**Background**

Survey and research teams work with small underwater drones that must return to the boat whenever they run flat. They need a self-propelled charging station that goes down with the drones, lands on the seabed and recharges them there. A small workboat's crew launches, trims and services it. We expect to build 12 a year. It is a premium product: reliability at depth comes before price.

The maker is a small marine-robotics firm with metal and plastics workshops, electronics assembly and a pressure-test tank. It can buy printing, casting, moulding, forging, sheet work and subsea components.

**Goals**

- Dock a 24 kg client drone, weightless in water, at any roll angle. Catch its probe up to 15 mm off axis and hold it against a 500 N pull.
- Recharge a 500 Wh client within 3 hours, three times a sortie, while landed.
- Move ahead, astern, up and down, turn, and correct pitch and roll. Hold against a 1 m/s current from ahead.
- Take orders from the boat without a tether.
- Rise unaided after a leak or loss of supply.
- Let one technician change the energy store or electronics with hand tools while the frame stands.

**Constraints**

- Depth 300 m (30 bar), with dry spaces to IP 68. Sea water, with demonstrations in fresh water.
- Stowage space 1,350 × 900 × 350 mm.
- Mass budget 98 kg in air, so that four people can carry it.
- Crane points rated 1,100 N each, and a handhold rated 500 N.
- At least 40 mm clear under the body when landed.
- Supply 50.4 V nominal, able to give 1,900 W.
- The client's probe is round, 79 mm across, with a locking groove of 65 mm diameter, a 45° seating shoulder and a magnet in its nose. Its electrical side will be made to suit the station.

**Design reasoning**

## Keeping 30 bar out

At 300 m every dry wall sees 3 MPa, and that settles the layout.

| Choice | Option | Sized at the limit | Result |
|---|---|---|---|
| Hull | One dry flat box | A deck 680 wide at 100 MPa needs √(0.5 × 3 × 680² / 100) = 83 mm of aluminium | Too heavy |
| | Flooded hull round small dry housings | A 162 mm tube with a 5 mm wall sees 3 × 162 / 10 = 49 MPa, and buckles only at about 10 MPa of sea pressure | Chosen |
| Motion | Four fixed thrusters along, three upright | Seven motors and controllers; 3 × 90 = 270 N upward | Loses |
| | Four tilting thrusters | Four motors; 4 × 90 = 360 N either way before cage losses, but four sealed servos | Chosen |
| Charging | Contacts | Must be aligned in roll and kept clean | Loses |
| | Coil round the probe | Works at any roll angle, with no bare contact; costs some efficiency | Chosen |

One 20 A battery gives 20 × 50.4 = 1,008 W, which is too little, so there are two. They are bought subsea packs, 168 × 372 mm, one on each side of the electronics tube, which is 168 × 550 mm.

## Four pods that tilt

At 1.1 N m and 3,000 rpm each propeller takes 346 W. I estimate 90 N in open water.

The thrust line crosses the tilt axis, so the servo mainly fights friction. The thrust acts 97 mm outboard of the frame plate's inner face, on two bushes 25 mm apart that carry about 460 and 370 N. At a friction of 0.15 on an 8 mm radius that is 830 × 0.15 × 0.008 = 1.0 N m. A thrust line 10 mm off adds 0.9 N m.

The worm gear motor gives 3.5 N m at 10 rpm. Through 24:40 teeth that is 5.8 N m before losses, rated 5, at 36°/s. The worm locks, so no brake is needed. The motor's cable runs through the hollow trunnion and only twists, as the range is ±90° with stops at ±95°.

The motors run flooded in polymer bushes, so a propeller shaft has no seal. Each servo is dry, with two rotary seals. The sea pushes its 12 mm shaft inward with 3 × 113 = 339 N, which a shimmed bush takes instead of the gearbox.

## Front jets that meet the hull

Going ahead, a front pod blows aft. Its 114 mm jet spans 272 to 386 mm from the centreline, and the hull's shoulder reaches 340, so 62 % of the jet would strike the hull. A hollow vane on each front cage's lower ring turns that part outboard by 28°. By momentum a fully turned jet keeps 1 − sin² 28° = 78 %. With posts and arch in the way I estimate 70 %.

Ahead thrust is then about 2 × 90 + 2 × 63 = 306 N, before what the rear cages take. Drag at 1 m/s is about ½ × 1,025 × 0.25 m² × 1.2 = 154 N.

## Catching and holding a round probe

The mouth is 116 mm wide, so a 79 mm probe may miss by 18.5 mm. Cones lead it to a 45° seat. Three pawls then move 9 mm inward and enter its groove by 6.5 mm. Each is rated 170 N along the socket, 510 N together.

A cam ring of 107 teeth moves all three. Its pinion of 18 teeth sits on a fifth servo with the same motor and case, rated 17 N m at the ring. Over a turn of 30° that gives each pawl 17 × 0.52 / (3 × 0.009) = 330 N on average, before friction, and it saves a second type of motor. If the supply fails, a capacitor bank opens the latch. A 5 mm key does it by hand.

The coil has 20 turns round a liner with a 3 mm wall, backed by ferrites and potted in epoxy.

## A plastic frame that can be craned

HDPE sheet doesn't corrode and weighs almost nothing in water, but it can't carry the crane load. Over the battery window only a 30 × 15 mm strip is left. Carried between the ribs, two loads of 1,100 N would stress the port one with 1,015 × 79 / 2,250 = 36 MPa, beyond HDPE's yield of about 25. A 15 mm aluminium rail inside each plate therefore takes the load from the lifting blocks to the ribs. Steel sleeves keep the clamp of the saddle, rib, lifting and servo bolts off the plastic, and threads in HDPE are inserts or barrel nuts.

## Floating level

Rigid PVC foam of 250 kg/m³ lifts 0.775 kg a litre in the sea, so about 46 litres give 36 kg. The station floats with about 1.2 kg to spare at the surface, and with about 0.7 at 300 m, where I allow 1 % for the foam's compression. Four stainless weights come off for fresh water. A 1.25 kg (in water) steel weight hangs on a switchable magnet, which lets go on a leak or when supply or bus fall silent.

## What twelve a year allows

No mould pays at this volume, so shapes come from sheet, bar or powder.

| Pieces | Material | Process and what it asks |
|---|---|---|
| Frame plates, bulkheads, ribs, saddles, deck, hatch, skids | HDPE | Routed; flat shapes, edge holes in jigs |
| Covers, cage rings, ducts, propellers | PA12 | Nylon powder printing; split to fit the bed, hollows open |
| Belly | 5052-H32 | Laser and brake; two straight bends |
| Tube, end caps, servo cases, brackets, lifting rails | 6061-T6 | Turned, milled or laser cut; anodised, with a zinc on each housing |
| Shafts, trunnions, pinions, pawls, lifting gear | 316 | Turned, milled, hobbed or laser cut |
| Tilt wheels | Phosphor bronze | Hobbed; runs against stainless |
| Socket collar, neck, face ring | Acetal | Milled or turned |
| Cam ring; liner | Phenolic; PVC | Machined |
| Floats | PVC foam | Routed or sawn |

Motors, batteries, connectors, instruments, seals and bushes are bought.

## Cables, assembly and service

Cables plug into M10 connectors on both end caps. The rear cap carries the electronics tray, and the front cap meets it in a blind-mate connector, so no lead is cut for service.

1. Fill, close and vacuum-test the tube; build servos and pods on the bench.
2. Join saddles and frame plates. Lower in batteries, lifting rails and tube, then clamp them.
3. Add tilt servos, lower cage rings, bulkheads, latch servo, belly and skids.
4. Fit pods, upper rings, side foam, nose and socket.
5. Plug the cables, then close deck, covers and hatch.

With covers, deck and upper saddles off, the tube lifts out while the frame stands. The batteries follow once the lifting rails are out. Up to 130 mm of foam on the belly would hide the rails' lower bolts, and skids and belly would have to come off first, so 15 mm ways lead through it for a 4 mm key, 150 mm long, that grips the screws. These bolts sit 126 mm above the ground: at 110 the weight's release, whose top is at 120, would stand in the key's way. The ways cost about 0.06 kg of lift. The bolts also hold the ribs that stand on the skids, so the frame must rest on blocks while they are out.

## Check against the brief

| Target | Verdict |
|---|---|
| 1,350 × 900 × 350 mm | Met: 1,222 × 818 × 306 |
| 98 kg | Missed: about 113 kg, or 28 kg a person |
| 40 mm clear below | Met: 54.5 under the drop weight |
| 15 mm off axis, any roll | Met: 18.5 mm, round socket |
| 24 kg client, 500 N pull | 510 N by rating; to be tested |
| 500 Wh in 3 h | To be tested: 6 A × 50.4 V = 302 W in; at 80 %, 2.1 h |
| Three charges | To be tested: 3.4 kWh stored, about 1.9 drawn at 80 %, besides what the pods use to hold it down and in place against a current, which has to be worked out |
| Motions; 1 m/s current | To be tested: 306 N against 154 N |
| 1,900 W at 50.4 V | Met at nominal voltage, 2,016 W; missed below 47.5 V. Open: the packs must give more than 20 A each, unless the buyer needs 1,900 W only at nominal voltage |
| Orders without a tether | Acoustic modem fitted; range to be tested |
| 300 m, IP 68 | To be tested, servo seals above all |
| Rise unaided | Missed if the tube floods, as its 152 mm bore holds about 10 litres less its contents. A flooded pack isn't worked out yet. Loss of supply and small leaks to be tested: at 300 m 0.7 + 1.25 = 2 kg of lift, so no more than about 2 litres may get in before it surfaces; in fresh water 0.2 + 1.25 = 1.45 kg, so about 1.4 litres |
| Fresh water | To be tested: about 0.2 kg of lift |
| Crane points, handhold | To be proof-loaded; rail estimated at 65 MPa, or 85 with slings 30° from plumb |
| Service with hand tools | Electronics met; batteries to be tested with one technician: the 150 mm key reaches through 96 + 34 = 130 mm of foam, but a pack weighs 17 kg and the frame must rest on blocks |
| Cost | Not costed |

I accept these weak spots:

- It still floats when landed, so the pods must push down with 7 to 12 N, depending on depth, to keep it on the seabed.
- There is no sideways thrust. The station heads into the current and the client makes the last approach.
- The rear cages are closed toward the hull, so their pods keep only about a quarter of their thrust astern.
- Buoyancy acts only about 9 mm above the centre of mass, so the pods must help to hold it level.
- With charger and instruments on, the thrusters are throttled to 30 A of the 36 A they can take.
- There are many sizes of screw.

Two changes come next. The model below has neither of them yet, and both hold up its release:

1. Make the drop weight so heavy that the station rises without it even with the tube or a pack flooded, and add foam to carry it. The free volume of both has to be worked out first; weight and foam add mass.
2. Take off the 15 kg over budget and whatever step 1 adds. Lighter packs that still give at least 20 A and last for three charges are the first thing to work out, but other parts must lose mass too: the packs weigh 34 kg for 3.4 kWh, so the 1.5 kWh beyond the charges are worth only 15 kg, and the pods need some of it; until then the station moves by crane or trolley, not by hand.

design.py (build123d, millimetres) builds the pieces and their assembly, and ends with product, the parts list, where each made piece names the folder of its shop programs. Its other words: bodies: what moves as one, the first standing still; joins: how the copies of a body hold; joints: a tree, each at 0 in the pose drawn; stops: copies that meet at the end of a range; loops: pins that close a linkage; couples: gears, screws, belts and cables; cables: drawn only; order: each copy with the way it comes from, and how far; show: about six seconds of the product at work; yearly: how many are made in a year; spec: the ratings, loads, sizes and flows of such a product; drives: what moves each axis; tools: tool points with their payload; balances: it walks, flies, swims or balances. Part 1 of 5:

FILE: design.py
"""Self-propelled underwater charging station: a flooded hull on skids, four tilting thrusters and an inductive docking socket."""

from collections import defaultdict, namedtuple
from functools import cache
from math import acos, atan2, copysign, cos, degrees, hypot, pi, radians, sin, tan

from build123d import *

# x is to port, y aft, z up. side is 1 to port and -1 to starboard; end is -1 forward and 1 aft.

# ---------------------------------------------------------------- hull
Z_BELLY, Z_DECK, HALF_WIDTH = 70, 292, 340
NOSE_Y, SHOULDER_Y, STERN_SEAM, STERN_Y = -548, 300, 530, 554
PLATE, SKIN, SHEET, SEAM = 15, 4, 2, 0.5
Z_FLOOR, Z_CEILING = Z_BELLY + SHEET, Z_DECK - PLATE
BILGE_X, BILGE_Z = 305, 105
HULL_SIDE = [(BILGE_X, Z_BELLY), (HALF_WIDTH, BILGE_Z), (HALF_WIDTH, 270), (319, 286), (285, Z_DECK)]
SHOULDER_BEVEL, NOTCH_CORNER, STERN_SLOPE = 8, 30, (35, 22)
DECK_X, DECK_FRONT, DECK_HORN, DECK_TAIL_X = 195, (150, -358), -392, 210
SHOULDER_SEAMS = (-397, -160, 200, STERN_SEAM)  # three covers a side fit the sintering bed
WALL_Y, WALL_TOP = 284, 262
LIFT_X, LIFT_POCKET, LIFT_POCKET_FOOT = 267, (30, 36, 9), 278
LIFT_Y = {1: (-160, 197), -1: (-80, 197)}
LIFT_Z, LIFT_BLOCK, LIFT_BLOCK_Z, LIFT_GUIDE, LIFT_PLAY = 260, 10, (247, 276), 19, 0.3
LIFT_BOLT_Y, LIFT_BOLT_Z = {-1: (40, 27), 1: (27, 55)}, (267, 259)  # each block has a pair of bolts in the upper row and a pair in the lower; the rear one's pass either side of the rib
LIFT_RAIL_FOOT, LIFT_RAIL_FRONT, LIFT_HAUNCH = 251, {1: -259, -1: -290}, (-164, 225)
LIFT_LEG, LIFT_LEG_Z, LIFT_ANODE_Z = (40, 20), (116, 212), 172  # its width at the root and at the foot
EYE_HEAD, EYE_HOLE, EYE_STEM, EYE_T, EYE_Z = 32, 16, 26, 8, (218, 268, 291)  # its foot, shoulders and top as it lies stowed
LIFT_PIN, LIFT_PIN_SEAT = (10, 10, 16, 7, 13), 1.5  # ISO 7379: shoulder's diameter and length, head, its height, thread
GRIP_AT, GRIP_POCKET, GRIP_BAR, GRIP_BAR_X, GRIP_Z = (-268, -225), (36, 114, 14), 12, -278, 277
GRIP_WALL_FOOT, GRIP_UNDER = 241, 236  # the pocket is open below: 35 for the fingers between the bar and the rib and foam
GRIP_POST, GRIP_POST_Z, GRIP_SPAN, GRIP_SCREW_Z = (12, 9), (250, 276), 106, (257, 269)  # thickness, and radius round the bar
GRIP_POST_Y = [GRIP_AT[1] + k * GRIP_SPAN / 2 for k in (-1, 1)]
COVER_SCREWS = [(214, -345), (212, -148), (212, 188)]
RIB_SCREW_X, STERN_SCREW_X = 303, 204
LEDGE_SCREWS = (-220, 30, 255)
FLOAT_SCREWS, FLOAT_WELL = {-1: (150, -320), 1: (150, 420)}, 21

# ---------------------------------------------------------------- panels
PANEL, PANEL_SUNK, PANEL_GAP, PANEL_BEVEL, PANEL_HEAD = 5, 4, 2.5, 1.5, (11, 3)
HATCH, HATCH_Y, HATCH_SCREWS, HATCH_OPENING = (216, 456, 28), 25, (182, 394), (152, 396, 16)
SIDE_PANEL, SIDE_PANEL_AT, SIDE_SCREWS, SIDE_OPENING = (236, 120, 12), (136, 187), (200, 88), (180, 64, 10)
CHEEK_PANEL, CHEEK_PANEL_AT, CHEEK_SCREWS = (80, 88, 10), (146, 167), (56, 64)
REAR_PANEL, REAR_PANEL_Y, MODEM_AT, TRANSDUCER = (260, 172, 14), 385, (108, 450), 24
BOW_LINE = [(-85, -212), (-30, -338), (30, -338), (85, -212)]
GROOVE = (2, 0.8)
DECK_LINES = [[(100, -190), (DECK_X, -215)], [(100, 217), (DECK_X, 217)], [(102, -195), (119, DECK_FRONT[1])], [(102, 245), (126, 303)]]  # on both sides
STERN_LINE_Y, SHOULDER_LINE, SHOULDER_CROSS_Y, SCREW_RECESS = 490, (281, 262), (-200, 165), (28, 22, 4, 1.5)
PORT_PLATE, PORT_WELL, PORT_OFFSET, PORT_PITCH, PORT_THREAD = (130, 42, 5), (118, 30, 2), 5, 27.5, 12

# ---------------------------------------------------------------- nose
CHEEK_PROFILE = [(DECK_FRONT[1], Z_DECK), (-475, 301), (-540, 271), (NOSE_Y, 258), (NOSE_Y, 103), (-515, Z_BELLY), (DECK_FRONT[1], Z_BELLY)]
CHEEK_FLANK = [(DECK_FRONT[1], Z_DECK), (-492, Z_DECK), (-530, 268), (-536, 255), (-536, 106), (-512, 78), (DECK_FRONT[1], 78)]
CHEEK_X, CHEEK_FLAT_X, CHEEK_SLOT, CHEEK_RIM = 224, 202, (198, -505, -440), (4, 1.5)
CHEEK_LINES_Z, CHEEK_TOP_LINE = (115, 226), (170, 295.6)  # the brow's line runs on over the cheek: its end and its floor
BROW_X, BROW_ANGLE, BROW_TOP, BROW_FACE, BROW_LIP = 101, 25, (-475, 306), (-555, 260), 220
BROW_NOTCH, BROW_WELL, BROW_LINE, BROW_BAND = [(61, 253), (97, 222)], (58, 14, 2), -415, 8
BROW_PLATE, BROW_PLATE_AT = (110, 50, 8), -42
BROW_FLOOR, BROW_SCREW_X, BROW_BOSS = 3.5, 48, (88, 250)
WINDOW_X, WINDOW_BODY, WINDOW_BEZEL, WINDOW_GLASS, WINDOW_LENGTH, LAMP = 27, 24, 33, 22, 30, 7
DOME = (7, 5)  # a clear dome in each window gives it 180 degrees: the socket's axis lies 66 to 82 off theirs, from 5 m in to 0.3 m
SPLITTER, SPLITTER_AT, SPLITTER_PITCH = (20, 62, 14), (-95, -478), 20
LIGHT_AT, LIGHT, LIGHT_SCREW_X, LIGHT_BOARD = (151, 243), (76, 19, 8), 31, (46, 12)
STERN_SCREWS, STERN_SCREW_Z = (50, 195), 180

FRAME_X = 232
FRAME_IN, FRAME_OUT, FRAME_MID = FRAME_X - PLATE, FRAME_X + PLATE, FRAME_X + PLATE / 2  # the lifting rails lie between the first and the plates
FRAME_REAR_TOP, FRAME_BEVEL = 265, 3
FRAME_OUTLINE = [(-534, 100), (-506, Z_FLOOR), (STERN_SEAM, Z_FLOOR), (STERN_SEAM, FRAME_REAR_TOP), (285, FRAME_REAR_TOP, 10), (273, Z_CEILING),
                 (-398, Z_CEILING, 5), (-398, Z_DECK), (-503, Z_DECK), (-534, 259)]
FRAME_WINDOW, WINDOW_BEVEL = (-215, 217, 93, 247, 8), 6
BULKHEAD_Y = {-1: -520.5, 1: 517.5}
BULKHEAD_SCREW_Z, BARREL_X = (128, 230), 210
RIB_Y, RIB_TOP, RIB_FRAME_Z, RIB_WALL_Z = 239, 273, (126, 222), (170, 204)  # the key to the lower frame bolts passes over the weight's release
BELLY_FRAME_Y, BELLY_SADDLE_X, BELLY_RIB_X, BELLY_BEND, BILGE_LEG = (-400, -180, 210, 400), 70, 258, 4, 46.5
BELLY_SLOT = (8, 11)  # the plastic frame grows 1 across and 2 along the sheet in 25 K, from the front saddle
CAN_D, CAN_Y, CAN_Z, BATTERY_X, BATTERY_L = 168, 25, 170, 186, 372
SADDLE_Y, SADDLE_GAP, SADDLE_END_Z, BAND, BAND_SQUEEZE = (-120, 170), 14, (80, LIFT_BOLT_Z[0]), (2, PLATE), 0.3
HORN_Z, SADDLE_NUT_X = 120, 200  # 176 is free between the lower saddle's horn and the frame's rail, for a battery of 172 over its bands
CLAMP_X, CLAMP_SEAT, CLAMP_NUT_Z = BATTERY_X / 2, 240, 102
STUD_AT = (125, 255)
LOG_AT, SOUNDER_D, SOUNDER_FLANGE, SOUNDER_SCREWS = (-55, 455), 66, 90, 78
COMPASS, COMPASS_AT = (60, 30, 16), (25, 470)  # as far from motors, coil and battery leads as the hull allows
BUTTON_ANODE, ANODE_THREAD = (24, 8, 4), 7  # diameter, height, depth of the screw's well
WEIGHT, WEIGHT_SCREWS, WEIGHT_X, WEIGHT_Y, ANODE = (136, 44, 12), 44, 162, (-310, 330, 380, 430, 480), (70, 24, 10)
WEIGHT_AT = [(side * WEIGHT_X, y) for side in (-1, 1) for y in WEIGHT_Y[:2]]  # the ballast for sea water; all four come off for fresh water, and it still lies level
ANODE_AT = [(WEIGHT_X, y) for y in WEIGHT_Y[2:4]]
SPARE_WEIGHT_AT = [(-WEIGHT_X, y) for y in WEIGHT_Y[2:]] + [(WEIGHT_X, WEIGHT_Y[-1])]  # a weight moved here trims pitch and roll
DRAINS = [(side * x, y) for side in (-1, 1) for x, y in ((45, -200), (45, 240), (70, -305), (70, 345))] + [(0, -305)]
DROP_AT, DROP_WEIGHT = (-105, 258), (140, 12)  # it hangs under the belly, where it also offsets the socket and the port-side fittings
RELEASE_POLE, RELEASE_PIN = (40, 5.5), (8, 6)

# ---------------------------------------------------------------- skids
SKID_T, SKID_BEVEL, SKID_BOLT_X = 22, 3, 332
SKID_OUTLINE = [(281, -505, 18), (355, -505, 18), (355, 358, 16), (315, 358, 16), (315, -420, 30), (281, -452, 20)]
STRUT_LENGTH, STRUT_FOOT, STRUT_SLOT, STRUT_SEAT = 78, 94, 38, 33
TONGUE, TONGUE_TOP, TONGUE_BOLT_Z = (272, 297, 16), 135, (92, 120)
STRUT_Y = (-RIB_Y + (PLATE + TONGUE[2]) / 2, RIB_Y + (PLATE + TONGUE[2]) / 2)
STAY_X, STAY_WIDTH = 306, 24

# ---------------------------------------------------------------- cages
POD_X, POD_Y, POD_Z = 329, 482, 186  # all four corners are alike
CAGE_Y, CAGE, CAGE_FULL, CAGE_SQUARE = 457, (80, 135), 2.6, 3
RING_LOW, RING_HIGH, RING_WIDTH = (86, 113), (256, 288), 24
SHIELD, SHIELD_WINDOW = (89, 3.5, 6), (120, 36)  # where it starts, its two faces; how far the window reaches, and its corner
SHIELD_Z = (RING_LOW[1] - 5, RING_HIGH[0] - 0.3)
VANE_ANGLE, VANE_CLEAR, VANE_WALL, VANE_EDGE = 28, 2, 2.5, 1.5  # the line of the vane's face passes just outboard of the shoulder's corner
VANE_Y, VANE_HEEL = (17, 156), (-38, 122)  # the nose and the tail of that face, and the vane's third corner
JET_ARCH, JET_ARCH_X, JET_TIE = 10, (44, 47), 6  # a front cage's arch: its width, its two faces, and the square bar from its top to the vane
POST_AT, POST_AF = (59, 82), 10
CAGE_SCREW_Y, CAGE_SCREW_Z = 30, (100, 256)
JET_WAY = (-8, 44, 30)  # the bridge is open under the pod, for the jet: inboard, outboard and rear edge
MARKER, MARKER_Z, MARKER_ANGLE, MARKER_SEAT, MARKER_SUNK = (12, 4), 267, 26, [(12, 5), (9.5, 7.5)], 1.5
ARCH, CAGE_SEAM = (14, 14), (1.2, 0.8)  # the arch's place and width; a seam's width and depth

# ---------------------------------------------------------------- thruster: z runs aft from the tilt axis, x inboard
DUCT_IN, DUCT_OUT, DUCT_HALF, DUCT_PAD = 57, 63, 38, 67
PROP_R, BLADES, PROP_PITCH, BLADE_Z = 55, 5, 90, -24
BLADE_SECTIONS = [(12, 16, 4), (24, 26, 3.4), (36, 37, 2.8), (47, 41, 2.2), (57, 33, 1.8)]  # radius, chord, thickness
HUB_Z, SPINNER_TIP, SPINNER_D = (-52.5, -10), -70, 28
SPINNER_SET_Z = -56
ARM_Z, ARM_SCREW_Z, POD_BODY_R, CONE_EAR_R, CONE_TIP = (-8, 6), -1, 27.5, 33, 68
BASE_Z, BASE_SCREW_R, TUBE_END, LEAD_R = 10, 17, 39.3, 16
STATOR, STATOR_Z, ROTOR, ROTOR_Z = (14, 40), (17, 39), (41, 44, 48), (16, 44)
SHAFT_D, SHAFT_Z, COLLAR_D, COLLAR_Z, PIN_D, PIN_Z = 8, (-61, 54), 15, (-16, -9.2), 3, (-12.6, 50)
PAD_SCREWS = 22
CONE_INLET, CONE_INLET_Z, CONE_OUTLET, CONE_OUTLET_R = (14, 6), 15, 7, 17  # the motor is cooled by water that flows through the cone

# ---------------------------------------------------------------- servo: z runs out along its shaft from the bracket's face, x toward the trunnion
DRIVE_DROP = 18
TILT_MODULE, WHEEL_TEETH, PINION_TEETH, GEAR_Z, BACKLASH = 1.5, 40, 24, (1.2, 9.2), 0.1
TILT_CENTRES = TILT_MODULE * (WHEEL_TEETH + PINION_TEETH) / 2
TILT_RANGE, TILT_STOP, STOP_R, STOP_PIN = 90, 95, 20, 4
GEAR_POCKET, WHEEL_PLAY, WHEEL_LEAD, STOP_GROOVE = 12, 0.6, 0.8, (STOP_PIN + 0.6, 3.5)
BRACKET_T, BRACKET_WEB, BRACKET_STEP, BRACKET_NOSE = 36, 12, -34, 26
BRACKET_BOLTS = [(x, y) for x in (14, -26) for y in (-26, 26)]
CASE_X, CASE, CASE_ROOM, CASE_WALL, CASE_FLANGE, CASE_SCREWS = -42, (146, 66, 6), (126, 46, 8.5, 52), 6, 8, (136, 56)
CASE_GROOVE, CASE_CORD, GLAND_Z, TEST_PORT_Z, BRACKET_ANODE = (4.4, 2.7, 1.5), 2, -79.5, -58, (-6, -18)
MOTOR_PLATE, PLATE_ROW = 6, 19
MOTOR_Z, PLATE_SCREWS = -BRACKET_T - MOTOR_PLATE, [(x, k * PLATE_ROW) for x in (-58, -96) for k in (-1, 1)]
GEARBOX, GEARBOX_END, GEARBOX_SCREWS = (58, 40, 33), 18, [(x, y) for x in (13, -35) for y in (-15, 15)]
MOTOR_SHAFT, MOTOR_FLAT, MOTOR_OUT, MOTOR_THREAD = 8, 3, 15, 6
MOTOR_BACK = 1.5  # the second shaft end is cut back to carry the encoder's magnet
SERVO_SHAFT, SERVO_HEAD, SERVO_SET_Z, SERVO_TIP = 12, (17, -40, -27), (-36.5, -30.5), 11.5
SERVO_SEAT, SERVO_GROOVE, SERVO_LEAD = 11, 10.5, 0.9  # keyway and groove lie on a seat that passes the seals without touching; a cone of 15 degrees then opens them
BUSH_SEAT, BUSH_OD, BUSH_DEPTH, SHIM = -25.8, 14, 8.3, 0.15
SEAL, SEAL_Z, SEAL_CORD, SEAL_LAND = (16.6, 3), (-14.9, -10.9), 2.62, 12.1  # grooves for X-rings of size 112, squeezed 11%
SERVO_BOARD, SERVO_BOARD_X, SERVO_STANDOFF, SERVO_STANDOFFS = (62, 44), -18, 40, [(-45, k * PLATE_ROW) for k in (-1, 1)]
TRUNNION_D, TRUNNION_BORE, TRUNNION_END, TRUNNION_FLANGE = 16, 8.1, -41, (42, 4)
KEY, KEY_DEPTH, KEY_HUB = (4, 4, 8), 2.5, 1.8  # DIN 6885 for the 11 mm seat; the hollow trunnion takes the same key
RUN, PRESS, BUSH_GRIP = 0.04, 0.02, 0.04

# ---------------------------------------------------------------- docking socket: z runs forward from the front bulkhead
SOCKET_Z = 162
COLLAR_CORNERS, NECK_CORNERS = [(102, 26), (62, 84), (36, 96)], [(93, 24), (56, 76), (33, 87)]
NECK_ROOT = [(94, 24, 9), (97, 28), (97, 46), (82, 46, 9), (59, 80), (34, 91)]  # with two lugs on each side
NECK_STEP, NECK_L, COLLAR_TOP, COLLAR_BEVEL, COLLAR_PAD, PAD_DIMPLE = 34, 54, 92, 5, (30, 10, 84), (3, 3)
FACE_RING, FACE_Z, FACE_SPIGOT, FACE_SCREWS, FACE_SCREW_SEAT = (152, 116, 106), (80, 102), 148, (66, 12), 97
SOCKET_BOLTS, SOCKET_BOLT_SEAT, THROAT = (82.5, 8), 86, 100
# The client's probe is 79 across, with a magnet in its nose, and seats with a 45 degree shoulder on the inner cone; the pawls go 6.5 into its groove of 65
GUIDE, GUIDE_Z, THROAT_LEAD = 84, 67, 3
GUIDE_CONE = (THROAT - GUIDE) / 2
SEAT_SENSOR, LINER_EYE, LINER_DRAINS = (28, 10), 20, (27, 4)
LINER_BORE = 80
LINER_OD, LINER_LIP, LINER_FLANGE, LINER_FLATS, LINER_TAIL = 86, 90, (114, 42.6, 45.5), 108, -12
COIL_WIRE, COIL_TURNS, COIL_PITCH, COIL_LEAD_R, COIL_LEAD = 1.8, 20, 1.9, 48.3, (6.5, 16)  # its cable, and how deep that is potted
COIL_TAIL, COIL_TAIL_BEND, COIL_TAIL_ANGLE = 15, 2.2, -101  # both tails lie beside the cable, in the gap between the lowest ferrites
FERRITES, FERRITE_ARC, FERRITE_PITCH, FERRITE = 6, 48, 56, (5, 40)
COIL_SHELL, COIL_SHELL_Z = (104, 107), (0.2, LINER_FLANGE[1])
CAM_MODULE, CAM_TEETH, CAM_PINION, CAM_TRAVEL = 1.25, 107, 18, 30
CAM_FLOOR, CAM_PLAY, LINER_END = 45.6, 0.4, 53.8  # the ring is faced to size; 0.8 of play takes its swelling of 0.3
CAM_Z = (CAM_FLOOR + CAM_PLAY, NECK_L - CAM_PLAY)
CAM_FACE, CAM_RIM, CAM_HUB, CAM_SLOT_DEPTH = 16, 121, 119, 8  # the toothed rim reaches back round a hub in the neck, and is whole under the slots
CAM_TEETH_Z = (CAM_Z[1] - CAM_FACE, CAM_Z[1])
CAM_RIM_FLOOR = CAM_TEETH_Z[0] - CAM_PLAY
PINION_PLAY, PINION_FACE = 1.5, CAM_FACE  # 0.8 is left of the play with the thinnest bulkhead (0.53 under) in the coldest water (0.14)
CAM_CENTRES = CAM_MODULE * (CAM_TEETH + CAM_PINION) / 2
CAM_ROOM, RELEASE_NOTCH = 147, 8  # the recess reaches past the tails of the open pawls
PAWL, PAWL_ANGLES, PAWL_PIN, PAWL_PIN_R, PAWL_STROKE = (30, 16, 9.6), (30, 150, 270), 5, 60, 9
CAM_BORE, CAM_SLOT = LINER_LIP + 0.3, PAWL_PIN + 0.2
PAWL_LEAD, PAWL_DRAW = 1, 3  # chamfers toward the mouth and on the holding face

# ---------------------------------------------------------------- electronics housing
TUBE_L, TUBE_WALL, TUBE_SEAT, TUBE_SCREW_R = 550, 8, 153.2, 80.3
TUBE_WAIST, TUBE_WAISTS, TUBE_RAMP = 162, [(-235, -160), (-130, 130), (195, 235)], 8  # between seals, saddles and vent the wall is 5: 49 MPa at 30 bar, and it buckles at 100
CAP_FLANGE, CAP_PLUG, CAP_WALL, CAP_HOLLOW = 12, 28, 14, 136
CAP_GROOVE, CAP_GROOVES, CAP_CORD = (4.8, 2.8), (9, 19), 3.53
GLAND_R, GLANDS, GLAND_THREAD, VENT_Y, VENT_SEAT = 56, 12, 10, 177, (22, 1)
PLUG, PLUG_THREAD, GLAND_HEX = (15.5, 22), 12, 8  # a plug passes the trunnion's bushes
PLUG_WAY, GLAND_PLUG = PLUG[0] + 1, (32, 13, 7)  # the hole that a plug passes; a thruster's plug: its length, and its gland nut
DRAWER_D, DRAWER_L, DRAWER_NOSE, DRAWER_LUG, DRAWER_SCREWS = 44, (30, 28), (34, 12), (36, 21, 4), (12, -199.5)
CAP_INSIDE = TUBE_L / 2 + CAP_FLANGE - CAP_WALL
TRAY, TRAY_FRONT, TRAY_REAR, TRAY_SLOT_Y, ANGLE, ANGLE_SCREW_X = (151.2, 4), -205, 268, 42, (30, 4, 60), 18
RAIL, RAIL_Y, RAIL_SCREWS, RAIL_SCREW_X, GASKET_T = [(64, 0), (74.5, 0), (72.8, 16), (64, 16)], (-195, 225), (-183, -51, 81, 213), 68.5, 2.5
LEAK_PROBE, LEAK_PROBE_R = (20, 6, 3), 72
BOARD_T, BOARD_INSET, STANDOFF = 1.6, 5, 8
BOARDS = {"Power board": ((96, 160), 135, 1), "Controller board": ((120, 90), -27, 1), "Charger board": ((100, 110), -30, -1)}  # size, place along the tray, above or below
MODULES = {"Thruster controller": ((30, 70, 14), [(x, y) for x in (-54, 54) for y in (-140, 150)], -1), "Contactor": ((44, 56, 40), [(0, 160)], -1),
           "Mission computer": ((56, 85, 22), [(-14, -140)], 1), "Ethernet switch": ((26, 60, 14), [(32, -140)], 1),
           "Tuning choke": ((32, 44, 34), [(18, -150)], -1), "Capacitor bank": ((32, 64, 34), [(-18, -152)], -1), "Shunt regulator": ((30, 46, 16), [(0, 87)], -1)}
MODULE_EAR = (10, 4.5)
TERMINALS = {  # where each cable meets its board: (x, y) on the board
    "Power board": {"battery 1": (10, 72), "battery -1": (-10, 72), "contactor 1": (30, 72), "contactor -1": (-30, 72), "charger": (-6.5, -66), "charge port": (27, -14),
                    "thruster 1 -1": (19.5, -66), "thruster -1 -1": (-19.5, -66), "thruster 1 1": (32.5, -66), "thruster -1 1": (-32.5, -66), "logic": (6, -34),
                    "key": (41, 5), "pull-in": (41, -7), "regulator": (-13, -35), "currents": (40, 25)},
    "Controller board": {"servo 1 1": (42, 40), "servo -1 1": (-42, 40), "servo 1 -1": (42, -40), "servo -1 -1": (-42, -40), "modem": (14, 40), "log": (-14, 40), "compass": (0, 40),
                         "depth": (28, 40), "leak": (-28, 40), "supply": (-6, 23.5), "lights": (-28, -40), "computer": (-10, -40), "switch": (28, -40), "currents": (46, 22), "release": (-48, 24)},
    "Charger board": {"coil": (14.5, -50), "choke": (-17.5, -50), "bank": (4, -50), "seat": (-5, -50), "latch": (32, -50), "supply": (6.5, 50)}}
PEG_INSET, PACK_PINS, FUSE_Y = 7.15, (3.6, 63.1), 44  # Mini-Fit Jr pegs, XT60 pins, blade fuse holders

# ---------------------------------------------------------------- foam
SLAB_T, SLAB_X, SLAB_WAIST, CAN_BAY, CABLE_BAY = 60, 224, 216, (72, 39), (56, 19)  # bays: half width, depth
SLAB_Y = {-1: (-357, -380, -139, -294), 1: (507, 385, 189, 263)}  # outer end, end of the cables' bay, inner end, end of the waist along the lifting rail
NOSE_FLOAT, NOSE_FLOAT_SCREW, NOSE_FLOAT_GRIP = [(112, -466, 10), (112, -492), (165, -492, 10)], (192, 245), 135.4
CUSPS, CUSP_FOOT, HATCH_FLOAT_T, VENT_BAY = 3, 175, 10.8, (22, 224)
BLOCK_FLOAT, BLOCK_FLOAT_AT = (68, 100, 90), [(x, 455) for x in (-69, 0, 69)]
BOW_FLOAT, BOW_FLOAT_X = [(-280, Z_FLOOR), (-164, Z_FLOOR), (-164, 178), (-207, 178, 11), (-207, 215), (-280, 215)], (120, SLAB_WAIST)
FLOOR_FLOAT, FLOOR_FLOAT_Y = (440, 165, 24), -428
CHIN_FLOAT, CHIN_FLOAT_AT = (212, 110, 28), (114, -455)  # on the floor float, on both sides of the coil's cable
CORNER_FLOAT, CORNER_FLOAT_AT = (48, 98, 3), (272, 187)  # between a rib and the end of its shoulder cover
THROAT_FLOAT = [(-52, 0), (-24, 0), (-24, 30, 11), (10, 30, 11), (10, 0), (128, 0), (128, 54), (68, 54, 11), (68, 100), (-52, 100)]
THROAT_FLOAT_Y, THROAT_FLOAT_T = -347, 52  # on the floor float, between the latch servo and the tube's plugs
FLANK_FLOAT, FLANK_FLOAT_AT = (34, 116, 144), (-103, -222)  # between the tube and the starboard bow float; to port the service cables run there
QUARTER_FLOAT, QUARTER_FLOAT_AT = (64, 68, 83), [(x, 248) for x in (-184, 120, 184)]  # behind the batteries, round the weight's release
BOLT_WAY = 15  # bores through the belly's foam pass a key and the heads of the lifting rails' lower bolts
BILGE_FLOAT, BILGE_FLOAT_Y = [(256, Z_FLOOR), (302, Z_FLOOR), (330, 100), (330, 104.5), (256, 104.5)], (-200, 210)
KEEL_END_T = 34  # between a saddle and the float beyond the battery's end
STERN_FLOAT, STERN_FLOAT_X = (124, 24, 76), 122.5  # in each stern cover, between its bosses and its vents
CUSP_T = round((SADDLE_Y[1] - SADDLE_Y[0] - PLATE) / CUSPS - 0.05, 1)
SIDE_FLOAT_POCKET, SIDE_FLOAT_STEPS = (BATTERY_L + 14, 11), [(122, 10), (100, 19), (66, 27)]  # length and corner; height and depth of each step
SIDE_FLOAT_WELL, LIFT_BAY, LIFT_BAY_DEPTH = (20, 32), [max(LIFT_BOLT_Y[end]) + 14 for end in (-1, 1)], 27  # half the length of each lifting block's bay
SIDE_FLOAT_T, SIDE_FLOAT_Y, SIDE_FLOAT_TOP, SIDE_FLOAT_SCREWS = 76, (-228, 228), 276, [(0, 260), (110, 260)]

# ---------------------------------------------------------------- threads and screws
PITCH = {3: 0.5, 4: 0.7, 5: 0.8, 6: 1, 8: 1.25, 10: 1.5, 12: 1.75}
CLEARANCE = {3: 3.4, 4: 4.5, 5: 5.5, 6: 6.6, 8: 9}
CAP_HEAD = {3: (5.5, 2.5), 4: (7, 3), 5: (8.5, 4), 6: (10, 5), 8: (13, 6)}  # head, key
BUTTON_HEAD = {3: (5.7, 2), 4: (7.6, 2.5), 5: (9.5, 3), 6: (10.5, 4)}
NUT = {6: (10, 5.2, 7), 8: (13, 6.8, 9.2)}  # across flats, hexagon, whole height
WASHER, WASHER_T, BOLT_WELL = {6: (6.4, 12), 8: (8.4, 16)}, 1.6, (13, 8.1)
INSERT = {5: (6.4, 10), 6: (8, 12)}  # hole and length of a heat-set insert; every thread in HDPE is one, or a barrel nut
SLEEVE, SLEEVE_PILOT, LIMITER_L = (6.2, 8), 5, 6.8  # steel sleeves take the bolts' clamp off the plastic; the long ones are hollow dowels too
X, Y, Z = Vector(1, 0, 0), Vector(0, 1, 0), Vector(0, 0, 1)
ON_FACE = (Align.CENTER, Align.CENTER, Align.MIN)


# ================================================================ features
def polar(r, angle, z=0):
    return Vector(r * cos(radians(angle)), r * sin(radians(angle)), z)


def circle_of(r, count, z=0, first=0):
    return [polar(r, first + 360 * k / count, z) for k in range(count)]


def corners_of(size, at=(0, 0), z=0):
    return [Vector(at[0] + i * size[0] / 2, at[1] + j * size[1] / 2, z) for i in (-1, 1) for j in (-1, 1)]


def both_sides(points):
    """A half outline, given from bottom to top, with its mirror image."""
    return [*points, *[(-p[0], *p[1:]) for p in reversed(points)]]


def all_round(points):
    """A quarter outline, mirrored about both axes."""
    return both_sides([*[(x, -y, *corner) for x, y, *corner in reversed(points)], *points])


def outline(points, mode=Mode.ADD):
    """A polygon in the open sketch; a third number rounds that corner."""
    face = Face(Wire.make_polygon([p[:2] for p in points]))
    for x, y, r in (p for p in points if len(p) == 3):
        face = face.fillet_2d(r, [face.vertices().sort_by_distance((x, y, 0))[0]])
    add(face, mode=mode)


def inset(points, by):
    """A convex polygon, given anticlockwise, with every edge moved inward."""
    moved = []
    for before, here, after in zip([points[-1], *points], points, [*points[1:], points[0]]):
        a, b = (Z.cross(Vector(q) - Vector(p)).normalized() for p, q in ((before, here), (here, after)))
        moved.append(tuple(Vector(here) + (a + b) * (by / (1 + a.dot(b))))[:2])
    return moved


def prism(points, plane, start, stop, mode=Mode.ADD):
    with BuildSketch(plane.offset(start)) as sketch:
        outline(points)
    extrude(sketch.sketch, amount=stop - start, dir=plane.z_dir, mode=mode)


def pad(size, at, plane, start, stop, mode=Mode.ADD, grow=0):
    """A rounded rectangle (length, width, corner), raised or sunk."""
    with BuildSketch(plane.offset(start)) as sketch:
        with Locations(at):
            RectangleRounded(size[0] + 2 * grow, size[1] + 2 * grow, size[2] + grow)
    extrude(sketch.sketch, amount=stop - start, dir=plane.z_dir, mode=mode)


def slot(size, at, plane, start, stop, mode=Mode.ADD, grow=0, rotation=0):
    with BuildSketch(plane.offset(start)) as sketch:
        with Locations(at):
            SlotOverall(size[0] + 2 * grow, size[1] + 2 * grow, rotation=rotation)
    extrude(sketch.sketch, amount=stop - start, dir=plane.z_dir, mode=mode)


def boss(d, at, way, length, mode=Mode.ADD):
    with Locations(Plane(at, z_dir=way)):
        Cylinder(d / 2, length, align=ON_FACE, mode=mode)


def block(xs, ys, zs, mode=Mode.ADD):
    with Locations((min(xs), min(ys), min(zs))):
        Box(*(abs(b - a) for a, b in (xs, ys, zs)), align=Align.MIN, mode=mode)


def turned(profile, mode=Mode.ADD):
    """A profile of (radius, z) or (radius, z, fillet), revolved about z."""
    with BuildSketch(Plane.XZ) as section:
        outline(profile)
    revolve(section.sketch, Axis.Z, mode=mode)


def hexagon(across, start, stop, mode=Mode.ADD):
    with BuildSketch(Plane.XY.offset(start)) as sketch:
        RegularPolygon(across / 2, 6, major_radius=False)
    extrude(sketch.sketch, amount=stop - start, mode=mode)


Drilling = namedtuple("Drilling", "use at way d depth through thread reach head sink ream")
DRILLED = []  # the hole table of the piece that was built last


def drilled(use, spots, way, d, depth, through=True, thread=0, reach=0, head=None, sink=0, ream=False):
    """Holes of diameter d, with a thread that is reach deep, a counterbore (diameter, depth) or a countersink."""
    mouth = [(head[0] / 2, 0), (head[0] / 2, -head[1]), (d / 2, -head[1])] if head else [(sink / 2, 0), (d / 2, (d - sink) / 2)] if sink else [(d / 2, 0)]
    if thread:
        mouth = [(thread / 2, 0), (thread / 2, -reach)] + [(d / 2, -reach)] * (not through)
    foot = [(d / 2, -depth)] * (not (thread and through)) + [(0, -depth - (0 if through else 0.3 * d))]
    tool = Solid.revolve(Face(Wire.make_polygon([(r, 0, z) for r, z in [(0, 0), *mouth, *foot]])), 360, Axis.Z)
    with Locations(*[Plane(at, z_dir=-way) for at in spots]):
        add(tool, mode=Mode.SUBTRACT)
    DRILLED.extend(Drilling(use, Vector(at), way, d, depth, through, thread, reach, head, sink, ream) for at in spots)


def cleared(use, size, spots, way, depth, head=None, sunk=False):
    drilled(use, spots, way, CLEARANCE[size], depth, head=head, sink=2.24 * size * sunk)


def tapped(use, size, spots, way, reach, through=False):
    depth = reach if through else reach + 2 * PITCH[size]
    drilled(use, spots, way, size - PITCH[size], depth, through, size, reach)


def seated(use, size, spots, way, depth, through=False):
    """Holes for heat-set inserts."""
    drilled(use, spots, way, INSERT[size][0], depth, through)


def teeth(module, count, start, stop):
    """A spur gear's disc with 20 degree involute teeth, the first on +x."""
    pitch, base = module * count / 2, module * count / 2 * cos(radians(20))
    tip, root = pitch + module, pitch - 1.25 * module
    involute = lambda r: tan(acos(base / r)) - acos(base / r)
    half = lambda r: degrees((pi * module / 2 - BACKLASH) / (2 * pitch) + involute(pitch) - involute(max(r, base)))
    radii = [root + (tip - root) * k / 5 for k in range(6)]
    edges = []
    for k in range(count):
        at, after = 360 * k / count, 360 * (k + 1) / count
        edges += [Edge.make_spline([polar(r, at - half(r), start) for r in radii]),
                  Edge.make_three_point_arc(*[polar(tip, at + f * half(tip), start) for f in (-1, 0, 1)]),
                  Edge.make_spline([polar(r, at + half(r), start) for r in reversed(radii)]),
                  Edge.make_three_point_arc(*[polar(root, a, start) for a in (at + half(root), (at + after) / 2, after - half(root))])]
    extrude(Face(Wire(edges)), amount=stop - start, dir=Z)


ACROSS = Plane(origin=(0, 0, 0), x_dir=X, z_dir=-Y)  # sketches of (x, z); its offsets run forward
ALONG = Plane.YZ  # sketches of (y, z); its offsets run to port


# ================================================================ frame
def servo_centre(end):
    """Where a tilt servo's shaft meets the frame plate, as (y, z), and the way from there to the trunnion."""
    toward = polar(1, 90 - end * (90 - DRIVE_DROP))
    return Vector(end * POD_Y, POD_Z) - toward * TILT_CENTRES, toward


def lift_bolts(side, end):
    """The four bolts of a lifting block, as (y, z); the first runs on into the end of the nearer upper saddle."""
    y = LIFT_Y[side][end > 0]
    toward = copysign(1, SADDLE_Y[end > 0] - y)
    return [(y + k * toward * reach, z) for reach, z in zip(LIFT_BOLT_Y[end], LIFT_BOLT_Z) for k in (1, -1)]


def grip_screws(side):
    return [(y, z) for y in GRIP_POST_Y for z in GRIP_SCREW_Z if side < 0]


def rail_sleeves(side):
    """Where a bolt passes the frame plate between the lifting rail and a block or a grab post."""
    return [*lift_bolts(side, -1), *lift_bolts(side, 1), *grip_screws(side)]


RIB_BOLTS = [(end * RIB_Y, z) for end in (-1, 1) for z in RIB_FRAME_Z]
SIDE_FLOAT_INSERTS = [*SIDE_FLOAT_SCREWS, *[(end * CORNER_FLOAT_AT[0], CORNER_FLOAT_AT[1]) for end in (-1, 1)]]


def make_frame_plate(side):
    """Lengthwise plate, drawn as (y, z); its inner face lies on z = 0."""
    out, face = Z * side, side * PLATE
    with BuildPart() as plate:
        prism(FRAME_OUTLINE, Plane.XY, 0, face)
        chamfer(plate.faces().sort_by(Axis((0, 0, 0), out))[-1].edges(), FRAME_BEVEL)
        y0, y1, z0, z1, r = FRAME_WINDOW
        pad((y1 - y0, z1 - z0, r), ((y0 + y1) / 2, (z0 + z1) / 2), Plane.XY, 0, face, Mode.SUBTRACT)
        chamfer(plate.faces().sort_by(Axis((0, 0, 0), out))[0].inner_wires()[0].edges(), WINDOW_BEVEL)
        bolts = []
        for end in (-1, 1):
            centre, toward = servo_centre(end)
            for at, count, play in ((Vector(end * POD_Y, POD_Z), WHEEL_TEETH, WHEEL_PLAY), (centre, PINION_TEETH, 2)):
                boss(TILT_MODULE * (count + 2) + 2 * play, at, out, GEAR_POCKET, Mode.SUBTRACT)
            boss(TRUNNION_D + 6, (end * POD_Y, POD_Z), out, PLATE, Mode.SUBTRACT)
            bolts += [centre + toward * x + Z.cross(toward) * y + Z * face for x, y in BRACKET_BOLTS]
        drilled("bracket bolts", bolts, -out, SLEEVE[1], PLATE, head=BOLT_WELL)
        cleared("bulkhead bolts", 6, [(y, z, face) for y in BULKHEAD_Y.values() for z in BULKHEAD_SCREW_Z], -out, PLATE, head=BOLT_WELL)
        screws = [(end * CAGE_Y + k * CAGE_SCREW_Y, z, face) for end in (-1, 1) for k in (-1, 1) for z in CAGE_SCREW_Z]
        cleared("cage screws", 6, screws, -out, PLATE)
        sleeves = [*[(y, SADDLE_END_Z[0]) for y in SADDLE_Y], *RIB_BOLTS, *rail_sleeves(side)]
        drilled("sleeves", [(y, z, face) for y, z in sleeves], -out, SLEEVE[1], PLATE)
        cleared("lifting pins", 8, [(y, LIFT_Z, face) for y in LIFT_Y[side]], -out, PLATE)
        seated("side float screws", 6, [(y, z, face) for y, z in SIDE_FLOAT_INSERTS], -out, PLATE, through=True)
        seated("belly screws", 5, [(y, Z_FLOOR, face / 2) for y in BELLY_FRAME_Y], Y, 14.5)
        seated("deck screws", 5, [(y, Z_CEILING, face / 2) for y in LEDGE_SCREWS], -Y, 16)
    return plate.part


def make_lifting_rail(side):
    """Bridges the frame plate's window on its inner face, and hands the load of both eyes down two legs to the ribs' sleeves; drawn as (y, z), with its outer face on z = 0.
    1100 N on each eye stress it with 65 MPa, and with 85 on slings 30 degrees from plumb: about a third of its yield."""
    (root, foot), (low, knee), front, inner = LIFT_LEG, LIFT_LEG_Z, LIFT_RAIL_FRONT[side], -side * PLATE
    leg = lambda y: [(y + root / 2, knee), (y + foot / 2, low, 5), (y - foot / 2, low, 5), (y - root / 2, knee)]
    horn = [(-RIB_Y - root / 2, LIFT_HAUNCH[1], 8), (front, LIFT_RAIL_FOOT, 5)] if side < 0 else []
    with BuildPart() as rail:
        prism([(RIB_Y + root / 2, Z_CEILING, 5), *leg(RIB_Y), (RIB_Y - root / 2, LIFT_RAIL_FOOT, 7), (LIFT_HAUNCH[0], LIFT_RAIL_FOOT, 20), (root / 2 - RIB_Y, LIFT_HAUNCH[1], 8),
               *leg(-RIB_Y), *horn, (front, Z_CEILING, 5)], Plane.XY, 0, inner)
        bolts = [lift_bolts(side, end) for end in (-1, 1)]
        cleared("saddle bolts", 6, [(*four[0], inner) for four in bolts], Z * side, PLATE)
        tapped("block bolts", 6, [(y, z, inner) for four in bolts for y, z in four[1:]], Z * side, PLATE, through=True)
        cleared("rib bolts", 6, [(y, z, inner) for y, z in RIB_BOLTS], Z * side, PLATE, sunk=True)
        tapped("anode", 4, [(RIB_Y, LIFT_ANODE_Z, inner)], Z * side, ANODE_THREAD)
        if side < 0:
            cleared("grab post screws", 5, [(y, z, inner) for y, z in grip_screws(side)], Z * side, PLATE, sunk=True)
    return rail.part


def barrel_nut_holes():
    drilled("barrel nuts", [(side * BARREL_X, z, PLATE) for side in (-1, 1) for z in BULKHEAD_SCREW_Z], -Z, 10.1, PLATE)
    for side in (-1, 1):
        drilled("frame bolts", [(side * FRAME_X, z, PLATE / 2) for z in BULKHEAD_SCREW_Z], -X * side, CLEARANCE[6], 35, through=False)


def make_front_bulkhead():
    """Drawn as (x, z); the socket stands on its upper face."""
    socket = Vector(0, SOCKET_Z, PLATE)
    with BuildPart() as bulkhead:
        prism(both_sides([(44, Z_FLOOR), (48, 91, 5), (200, 91, 5), (FRAME_X, 114), (FRAME_X, 243), (200, 262), (68, 262), (58, 246, 5)]), Plane.XY, 0, PLATE)
        boss(LINER_OD + 0.4, socket, -Z, PLATE, Mode.SUBTRACT)
        boss(14, socket - Y * COIL_LEAD_R, -Z, PLATE, Mode.SUBTRACT)
        boss(CAM_MODULE * (CAM_PINION + 2) + 1, socket + X * CAM_CENTRES, -Z, PLATE, Mode.SUBTRACT)
        seated("socket bolts", 6, [socket + p for p in circle_of(*SOCKET_BOLTS, first=22.5)], -Z, PLATE, through=True)
        drilled("latch servo bolts", [socket + Vector(CAM_CENTRES + x, y) for x, y in BRACKET_BOLTS], -Z, SLEEVE[1], PLATE, head=BOLT_WELL)
        for side in (-1, 1):
            seated("cheek screws", 5, corners_of(CHEEK_SCREWS, (side * CHEEK_PANEL_AT[0], CHEEK_PANEL_AT[1]), PLATE), -Z, PLATE, through=True)
            cleared("brow screws", 5, [(side * BROW_BOSS[0], BROW_BOSS[1], PLATE)], -Z, PLATE)
            seated("float screws", 6, [(side * NOSE_FLOAT_SCREW[0], NOSE_FLOAT_SCREW[1], PLATE)], -Z, PLATE, through=True)
            drilled("light cables", [(side * LIGHT_AT[0], LIGHT_AT[1], PLATE)], -Z, PLUG_WAY, PLATE)
        barrel_nut_holes()
    return bulkhead.part


def make_stern_bulkhead():
    with BuildPart() as bulkhead:
        prism(both_sides([(FRAME_X, Z_FLOOR), (FRAME_X, FRAME_REAR_TOP), (216, Z_CEILING)]), Plane.XY, 0, PLATE)
        for side in (-1, 1):
            pad((105, 140, 20), (side * sum(STERN_SCREWS) / 2, STERN_SCREW_Z - 5), Plane.XY, 0, PLATE, Mode.SUBTRACT)
        seated("stern cover screws", 5, [(side * x, STERN_SCREW_Z, PLATE) for side in (-1, 1) for x in STERN_SCREWS], -Z, PLATE, through=True)
        barrel_nut_holes()
        seated("shoulder screws", 5, [(side * STERN_SCREW_X, Z_CEILING, PLATE / 2) for side in (-1, 1)], -Y, 12)
    return bulkhead.part


def cradles(radius, depth):
    for x in (-BATTERY_X, 0, BATTERY_X):
        boss(2 * radius, (x, CAN_Z), Z, depth, Mode.SUBTRACT)


CRADLE_R = CAN_D / 2 + BAND[0] - BAND_SQUEEZE

def make_lower_saddle():
    with BuildPart() as saddle:
        block((-FRAME_X, FRAME_X), (Z_FLOOR, HORN_Z), (0, PLATE))
        cradles(CRADLE_R, PLATE)
        for side in (-1, 1):
            drilled("barrel nuts", [(side * CLAMP_X, CLAMP_NUT_Z, PLATE)], -Z, 12.1, PLATE)
            drilled("clamp bolts", [(side * CLAMP_X, HORN_Z, PLATE / 2)], -Y, CLEARANCE[8], 32, through=False)
            seated("belly screws", 5, [(side * BELLY_SADDLE_X, Z_FLOOR, PLATE / 2)], Y, 14.5)
            seated("frame screws", 6, [(side * FRAME_X, SADDLE_END_Z[0], PLATE / 2)], -X * side, 20)
    return saddle.part


def make_upper_saddle():
    foot = CAN_Z + SADDLE_GAP
    with BuildPart() as saddle:
        block((-FRAME_IN, FRAME_IN), (foot, Z_CEILING), (0, PLATE))
        cradles(CRADLE_R, PLATE)
        for side in (-1, 1):
            pad((28, 100, 5), (side * CLAMP_X, CLAMP_SEAT + 50), Plane.XY, 0, PLATE, Mode.SUBTRACT)
            cleared("float studs", 6, [(side * STUD_AT[0], STUD_AT[1], PLATE)], -Z, PLATE)
            cleared("clamp bolts", 8, [(side * CLAMP_X, CLAMP_SEAT, PLATE / 2)], -Y, CLAMP_SEAT - foot)
            drilled("barrel nuts", [(side * SADDLE_NUT_X, SADDLE_END_Z[1], PLATE)], -Z, 10.1, PLATE)
            drilled("frame bolts", [(side * FRAME_IN, SADDLE_END_Z[1], PLATE / 2)], -X * side, CLEARANCE[6], 28, through=False)
    return saddle.part


TONGUE_X = sum(TONGUE[:2]) / 2
WALL_IN = HALF_WIDTH - PLATE


def make_rib():
    """Carries a side wall, a shoulder cover and a skid strut; drawn as (x, z)."""
    with BuildPart() as rib:
        prism([(FRAME_OUT, Z_FLOOR), (301, Z_FLOOR), (WALL_IN, 96), (WALL_IN, WALL_TOP), (314, RIB_TOP), (293, RIB_TOP), (293, GRIP_UNDER, 5), (FRAME_OUT, GRIP_UNDER)], Plane.XY, 0, PLATE)
        boss(30, (276, SIDE_PANEL_AT[1]), Z, PLATE, Mode.SUBTRACT)
        cleared("strut bolts", 8, [(TONGUE_X, z, PLATE) for z in TONGUE_BOLT_Z], -Z, PLATE)
        seated("frame screws", 6, [(FRAME_OUT, z, PLATE / 2) for z in RIB_FRAME_Z], X, 20)
        seated("side wall screws", 5, [(WALL_IN, z, PLATE / 2) for z in RIB_WALL_Z], -X, 20.5)
        seated("belly screw", 5, [(BELLY_RIB_X, Z_FLOOR, PLATE / 2)], Y, 14.5)
        seated("shoulder screw", 5, [(RIB_SCREW_X, RIB_TOP, PLATE / 2)], -Y, 16)
    return rib.part


BELLY_SCREWS = [(side * x, y) for side in (-1, 1) for x, ys in ((BELLY_SADDLE_X, SADDLE_Y), (FRAME_MID, BELLY_FRAME_Y), (BELLY_RIB_X, (-RIB_Y, RIB_Y))) for y in ys]
BELLY_FRONT = BULKHEAD_Y[-1] + PLATE / 2


def make_belly():
    """Sheet floor with both bilges bent up; its underside lies on z = 0.
    It is masked from the paint under both anodes and under the heads of their screws and the Doppler log's, so that these bear on bare metal."""
    lean = tan(radians(22.5)) * SHEET
    tip = Vector(BILGE_X, 0) + polar(BILGE_LEG, 45)
    with BuildPart() as belly:
        section = both_sides([(BILGE_X, 0, BELLY_BEND + SHEET), tuple(tip)[:2], tuple(tip + polar(SHEET, 135))[:2], (BILGE_X - lean, SHEET, BELLY_BEND)])
        prism(section, ACROSS, -WALL_Y + SEAM, WALL_Y - SEAM)
        prism(both_sides([(FRAME_X, BELLY_FRONT), (FRAME_OUT, -504), (FRAME_OUT, STERN_SEAM)]), Plane.XY, 0, SHEET)
        # screw holes, sensor windows and drains
        holes = [(LOG_AT, SOUNDER_D + 1), (DROP_AT, RELEASE_POLE[0] + 1)] + [((x, y + k * SOUNDER_SCREWS / 2), CLEARANCE[5]) for x, y in (LOG_AT, DROP_AT) for k in (-1, 1)]
        holes += [((x + k * WEIGHT_SCREWS / 2, y), CLEARANCE[5]) for x, y in [*WEIGHT_AT, *SPARE_WEIGHT_AT, *ANODE_AT, COMPASS_AT] for k in (-1, 1)]
        with BuildSketch():
            for at, d in holes:
                with Locations(at):
                    Circle(d / 2)
            for x, y in BELLY_SCREWS:
                with Locations((x, y)):
                    RectangleRounded(BELLY_SLOT[0], CLEARANCE[5] if y == SADDLE_Y[0] else BELLY_SLOT[1], 2.5)
            with Locations(*[(side * TONGUE_X, y) for side in (-1, 1) for y in STRUT_Y]):
                RectangleRounded(TONGUE[1] - TONGUE[0] + 2, TONGUE[2] + 2, 1)
            with Locations(*DRAINS):
                SlotOverall(70, 12, rotation=90)
        extrude(amount=SHEET, mode=Mode.SUBTRACT)
    return belly.part


def make_trim_weight():
    with BuildPart() as weight:
        pad((*WEIGHT[:2], 5), (0, 0), Plane.XY, 0, WEIGHT[2])
        tapped("belly screws", 5, [(k * WEIGHT_SCREWS / 2, 0, WEIGHT[2]) for k in (-1, 1)], -Z, WEIGHT[2], through=True)
    return weight.part


def make_drop_weight():
    """Plain steel, for the release's magnet; the release's pin keeps it from sliding."""
    with BuildPart() as weight:
        boss(DROP_WEIGHT[0], (0, 0, 0), Z, DROP_WEIGHT[1])
        drilled("release's pin", [Z * DROP_WEIGHT[1]], -Z, RELEASE_PIN[0] + 2, DROP_WEIGHT[1])
    return weight.part


EYE_FOOT, EYE_SHOULDER, EYE_TOP = (z - LIFT_Z for z in EYE_Z)
EYE_SLOT_END = EYE_FOOT + (EYE_HEAD - EYE_HOLE) / 2
EYE_TRAVEL = -LIFT_PIN[0] / 2 - EYE_SLOT_END


def make_lifting_block(end):
    """Guides a lifting eye and spreads its load; the pin stands on the origin, and z = 0 lies on the frame plate."""
    (upper, lower), (foot, top) = (y + 7 for y in LIFT_BOLT_Y[end]), (z - LIFT_Z for z in LIFT_BLOCK_Z)
    ear = [(upper, -7, 3)] if upper > lower else [(lower, -7, 3), (lower, 5, 3)]
    with BuildPart() as base:
        prism(both_sides([(LIFT_GUIDE + 12, foot), *ear, (upper, top, 3)]), Plane.XY, 0, LIFT_BLOCK)
        for k in (-1, 1):
            block((k * (EYE_STEM / 2 + LIFT_PLAY), k * LIFT_GUIDE), (foot, EYE_SHOULDER), (LIFT_BLOCK, LIFT_BLOCK + EYE_T))
        boss(LIFT_PIN[0] + 0.05, (0, 0, LIFT_BLOCK), -Z, LIFT_PIN_SEAT, Mode.SUBTRACT)
        tapped("lifting pin", 8, [(0, 0, LIFT_BLOCK - LIFT_PIN_SEAT)], -Z, LIFT_BLOCK - LIFT_PIN_SEAT, through=True)
        cleared("frame bolts", 6, [(y - LIFT_Y[1][end > 0], z - LIFT_Z, LIFT_BLOCK) for y, z in lift_bolts(1, end)], -Z, LIFT_BLOCK)
    return base.part


def make_lifting_eye():
    """Lies flush in its pocket, and is drawn up on its pin until the whole hole stands above the deck."""
    hole = EYE_TOP - EYE_HEAD / 2
    with BuildPart() as eye:
        prism(both_sides([(EYE_STEM / 2, EYE_FOOT, 5), (EYE_STEM / 2, EYE_SHOULDER), (EYE_HEAD / 2, EYE_SHOULDER), (EYE_HEAD / 2, EYE_TOP, 15)]), Plane.XY, 0, EYE_T)
        boss(EYE_HOLE, (0, hole), Z, EYE_T, Mode.SUBTRACT)
        slot((hole - EYE_SLOT_END, LIFT_PIN[0] + 2 * LIFT_PLAY), (0, (hole + EYE_SLOT_END) / 2), Plane.XY, 0, EYE_T, Mode.SUBTRACT, rotation=90)
    return eye.part


GRIP_BAR_L, GRIP_REACH = GRIP_SPAN + GRIP_POST[0], -GRIP_BAR_X - FRAME_OUT


def make_grab_bar():
    """Rated 500 N, which bend it with 78 MPa; it is welded into its posts."""
    with BuildPart() as bar:
        Cylinder(GRIP_BAR / 2, GRIP_BAR_L)
    return bar.part


def make_grab_post():
    """Drawn as (reach, z); its foot stands on two sleeves in the frame plate and is screwed to the lifting rail."""
    (thick, r), (low, high) = GRIP_POST, GRIP_POST_Z
    with BuildPart() as post:
        prism([(0, low), (18, low, 6), (GRIP_REACH + r, GRIP_Z - 6, 8), (GRIP_REACH + r, GRIP_Z + r, 8), (GRIP_REACH - r, GRIP_Z + r, 6), (8, high, 6), (0, high)], Plane.XY, 0, thick)
        drilled("bar", [(GRIP_REACH, GRIP_Z, thick)], -Z, GRIP_BAR + 0.2, thick)
        tapped("rail screws", 5, [(0, z, thick / 2) for z in GRIP_SCREW_Z], X, 12.5)
    return post.part


# ================================================================ skids
def make_skid(side):
    with BuildPart() as skid:
        prism([(side * x, y, r) for x, y, r in SKID_OUTLINE], Plane.XY, 0, SKID_T)
        chamfer(skid.edges().group_by(Axis.Z)[0] + skid.edges().group_by(Axis.Z)[-1], SKID_BEVEL)
        cleared("strut bolts", 8, [(side * SKID_BOLT_X, y, 0) for y in STRUT_Y], Z, SKID_T, head=(17, 11.6))
        cleared("stay bolt", 6, [(side * STAY_X, -CAGE_Y, 0)], Z, SKID_T, head=BOLT_WELL)
    return skid.part


def make_strut():
    """Slanted, slotted leg; its tongue passes through the belly and is bolted to a rib."""
    bilge = Z_BELLY - 0.2
    with BuildPart() as strut:
        for z, x0, x1, length in ((SKID_T, 316, 352, STRUT_FOOT), (27, 316, 351, 84), (34, 311, 347, STRUT_LENGTH), (bilge, 270, 326, STRUT_LENGTH), (83, 266, 318, STRUT_LENGTH)):
            with BuildSketch(Plane.XY.offset(z)):
                with Locations(((x0 + x1) / 2, 0)):
                    RectangleRounded(x1 - x0, length, 5)
        loft(ruled=True)
        prism([(250, bilge), (BILGE_X + 0.1, bilge), (HALF_WIDTH + 0.1, BILGE_Z - 0.2), (250, BILGE_Z)], ACROSS, -50, 50, Mode.SUBTRACT)
        for x, top in ((275, 58), (360, 84)):
            with BuildSketch(ALONG.offset(x)):
                with Locations((0, (STRUT_SEAT + top) / 2)):
                    RectangleRounded(STRUT_SLOT, top - STRUT_SEAT, 10)
        loft(ruled=True, mode=Mode.SUBTRACT)
        block(TONGUE[:2], (-TONGUE[2] / 2, TONGUE[2] / 2), (bilge, TONGUE_TOP))
        chamfer(strut.faces().sort_by(Axis.Z)[-1].edges(), 1)
        cleared("rib bolts", 8, [(TONGUE_X, TONGUE[2] / 2, z) for z in TONGUE_BOLT_Z], -Y, TONGUE[2])
        cleared("skid bolt", 8, [(SKID_BOLT_X, 0, SKID_T)], Z, STRUT_SEAT - SKID_T)
    return strut.part


def make_stay():
    """Short strut between a skid's toe and the front cage; its bolt stands on the origin."""
    with BuildPart() as stay:
        prism([(-40, SKID_T), (10, SKID_T), (10, 34, 8), (36, RING_LOW[0]), (-14, RING_LOW[0]), (-40, 38, 10)], ALONG, -STAY_WIDTH / 2, STAY_WIDTH / 2)
        for side in (-1, 1):
            prism([(-31, 29, 3), (2, 29, 3), (2, 37, 5), (22, RING_LOW[0] - 7, 2), (-9, RING_LOW[0] - 7, 3), (-31, 36, 5)], ALONG, side * 5.5, side * STAY_WIDTH / 2, Mode.SUBTRACT)
        cleared("stay bolt", 6, [(0, 0, SKID_T)], Z, RING_LOW[0] - SKID_T)
    return stay.part


# ================================================================ deck, walls and panels
MODEM_SCREWS = [Vector(MODEM_AT) + Y * k * SOUNDER_SCREWS / 2 for k in (-1, 1)]
PANEL_LINES = [BOW_LINE, [(-DECK_X, STERN_LINE_Y), (DECK_X, STERN_LINE_Y)], [(0, REAR_PANEL_Y - REAR_PANEL[1] / 2), (0, STERN_SEAM)],
               *[[(side * x, y) for x, y in line] for side in (-1, 1) for line in DECK_LINES]]


def make_deck():
    """The shoulder covers lie on its ledges, and the frame plates under them."""
    ledge = PLATE - SKIN
    with BuildPart() as deck:
        edge = [(*DECK_FRONT, 10), (DECK_X - SEAM, DECK_HORN), (228, DECK_HORN), (228, -270, 5), (FRAME_OUT, -270), (FRAME_OUT, 268), (DECK_TAIL_X, 268, 5), (DECK_TAIL_X, STERN_SEAM)]
        prism(both_sides(edge), Plane.XY, 0, PLATE)
        for side in (-1, 1):
            block((side * (DECK_X - SEAM), side * HALF_WIDTH), (NOSE_Y, STERN_Y), (ledge, PLATE), Mode.SUBTRACT)
        pad(HATCH, (0, HATCH_Y), Plane.XY, PLATE - PANEL_SUNK, PLATE, Mode.SUBTRACT, PANEL_GAP)
        pad(HATCH_OPENING, (0, HATCH_Y), Plane.XY, 0, PLATE, Mode.SUBTRACT)
        with BuildSketch(Plane.XY.offset(PLATE)):
            with Locations((0, REAR_PANEL_Y)):
                RectangleRounded(REAR_PANEL[0] + GROOVE[0], REAR_PANEL[1] + GROOVE[0], REAR_PANEL[2] + GROOVE[0] / 2)
                RectangleRounded(REAR_PANEL[0] - GROOVE[0], REAR_PANEL[1] - GROOVE[0], REAR_PANEL[2] - GROOVE[0] / 2, mode=Mode.SUBTRACT)
            for a, b in (run for line in PANEL_LINES for run in zip(line, line[1:])):
                SlotCenterPoint((Vector(a) + Vector(b)) / 2, b, GROOVE[0])
        extrude(amount=-GROOVE[1], mode=Mode.SUBTRACT)
        drilled("transducer", [(*MODEM_AT, PLATE)], -Z, TRANSDUCER + 1, PLATE)
        seated("modem screws", 5, MODEM_SCREWS, Z, 11.3)
        seated("hatch screws", 5, corners_of(HATCH_SCREWS, (0, HATCH_Y), PLATE - PANEL_SUNK), -Z, PLATE - PANEL_SUNK, through=True)
        for side in (-1, 1):
            seated("shoulder screws", 5, [(side * x, y, ledge) for x, y in COVER_SCREWS], -Z, ledge, through=True)
            cleared("stern screws", 5, [(side * STERN_SCREW_X, BULKHEAD_Y[1], ledge)], -Z, ledge)
            cleared("frame screws", 5, [(side * FRAME_MID, y, ledge) for y in LEDGE_SCREWS], -Z, ledge, sunk=True)
            seated("float screws", 5, [(side * x, y, 0) for x, y in FLOAT_SCREWS.values()], Z, 11.3)
    return deck.part
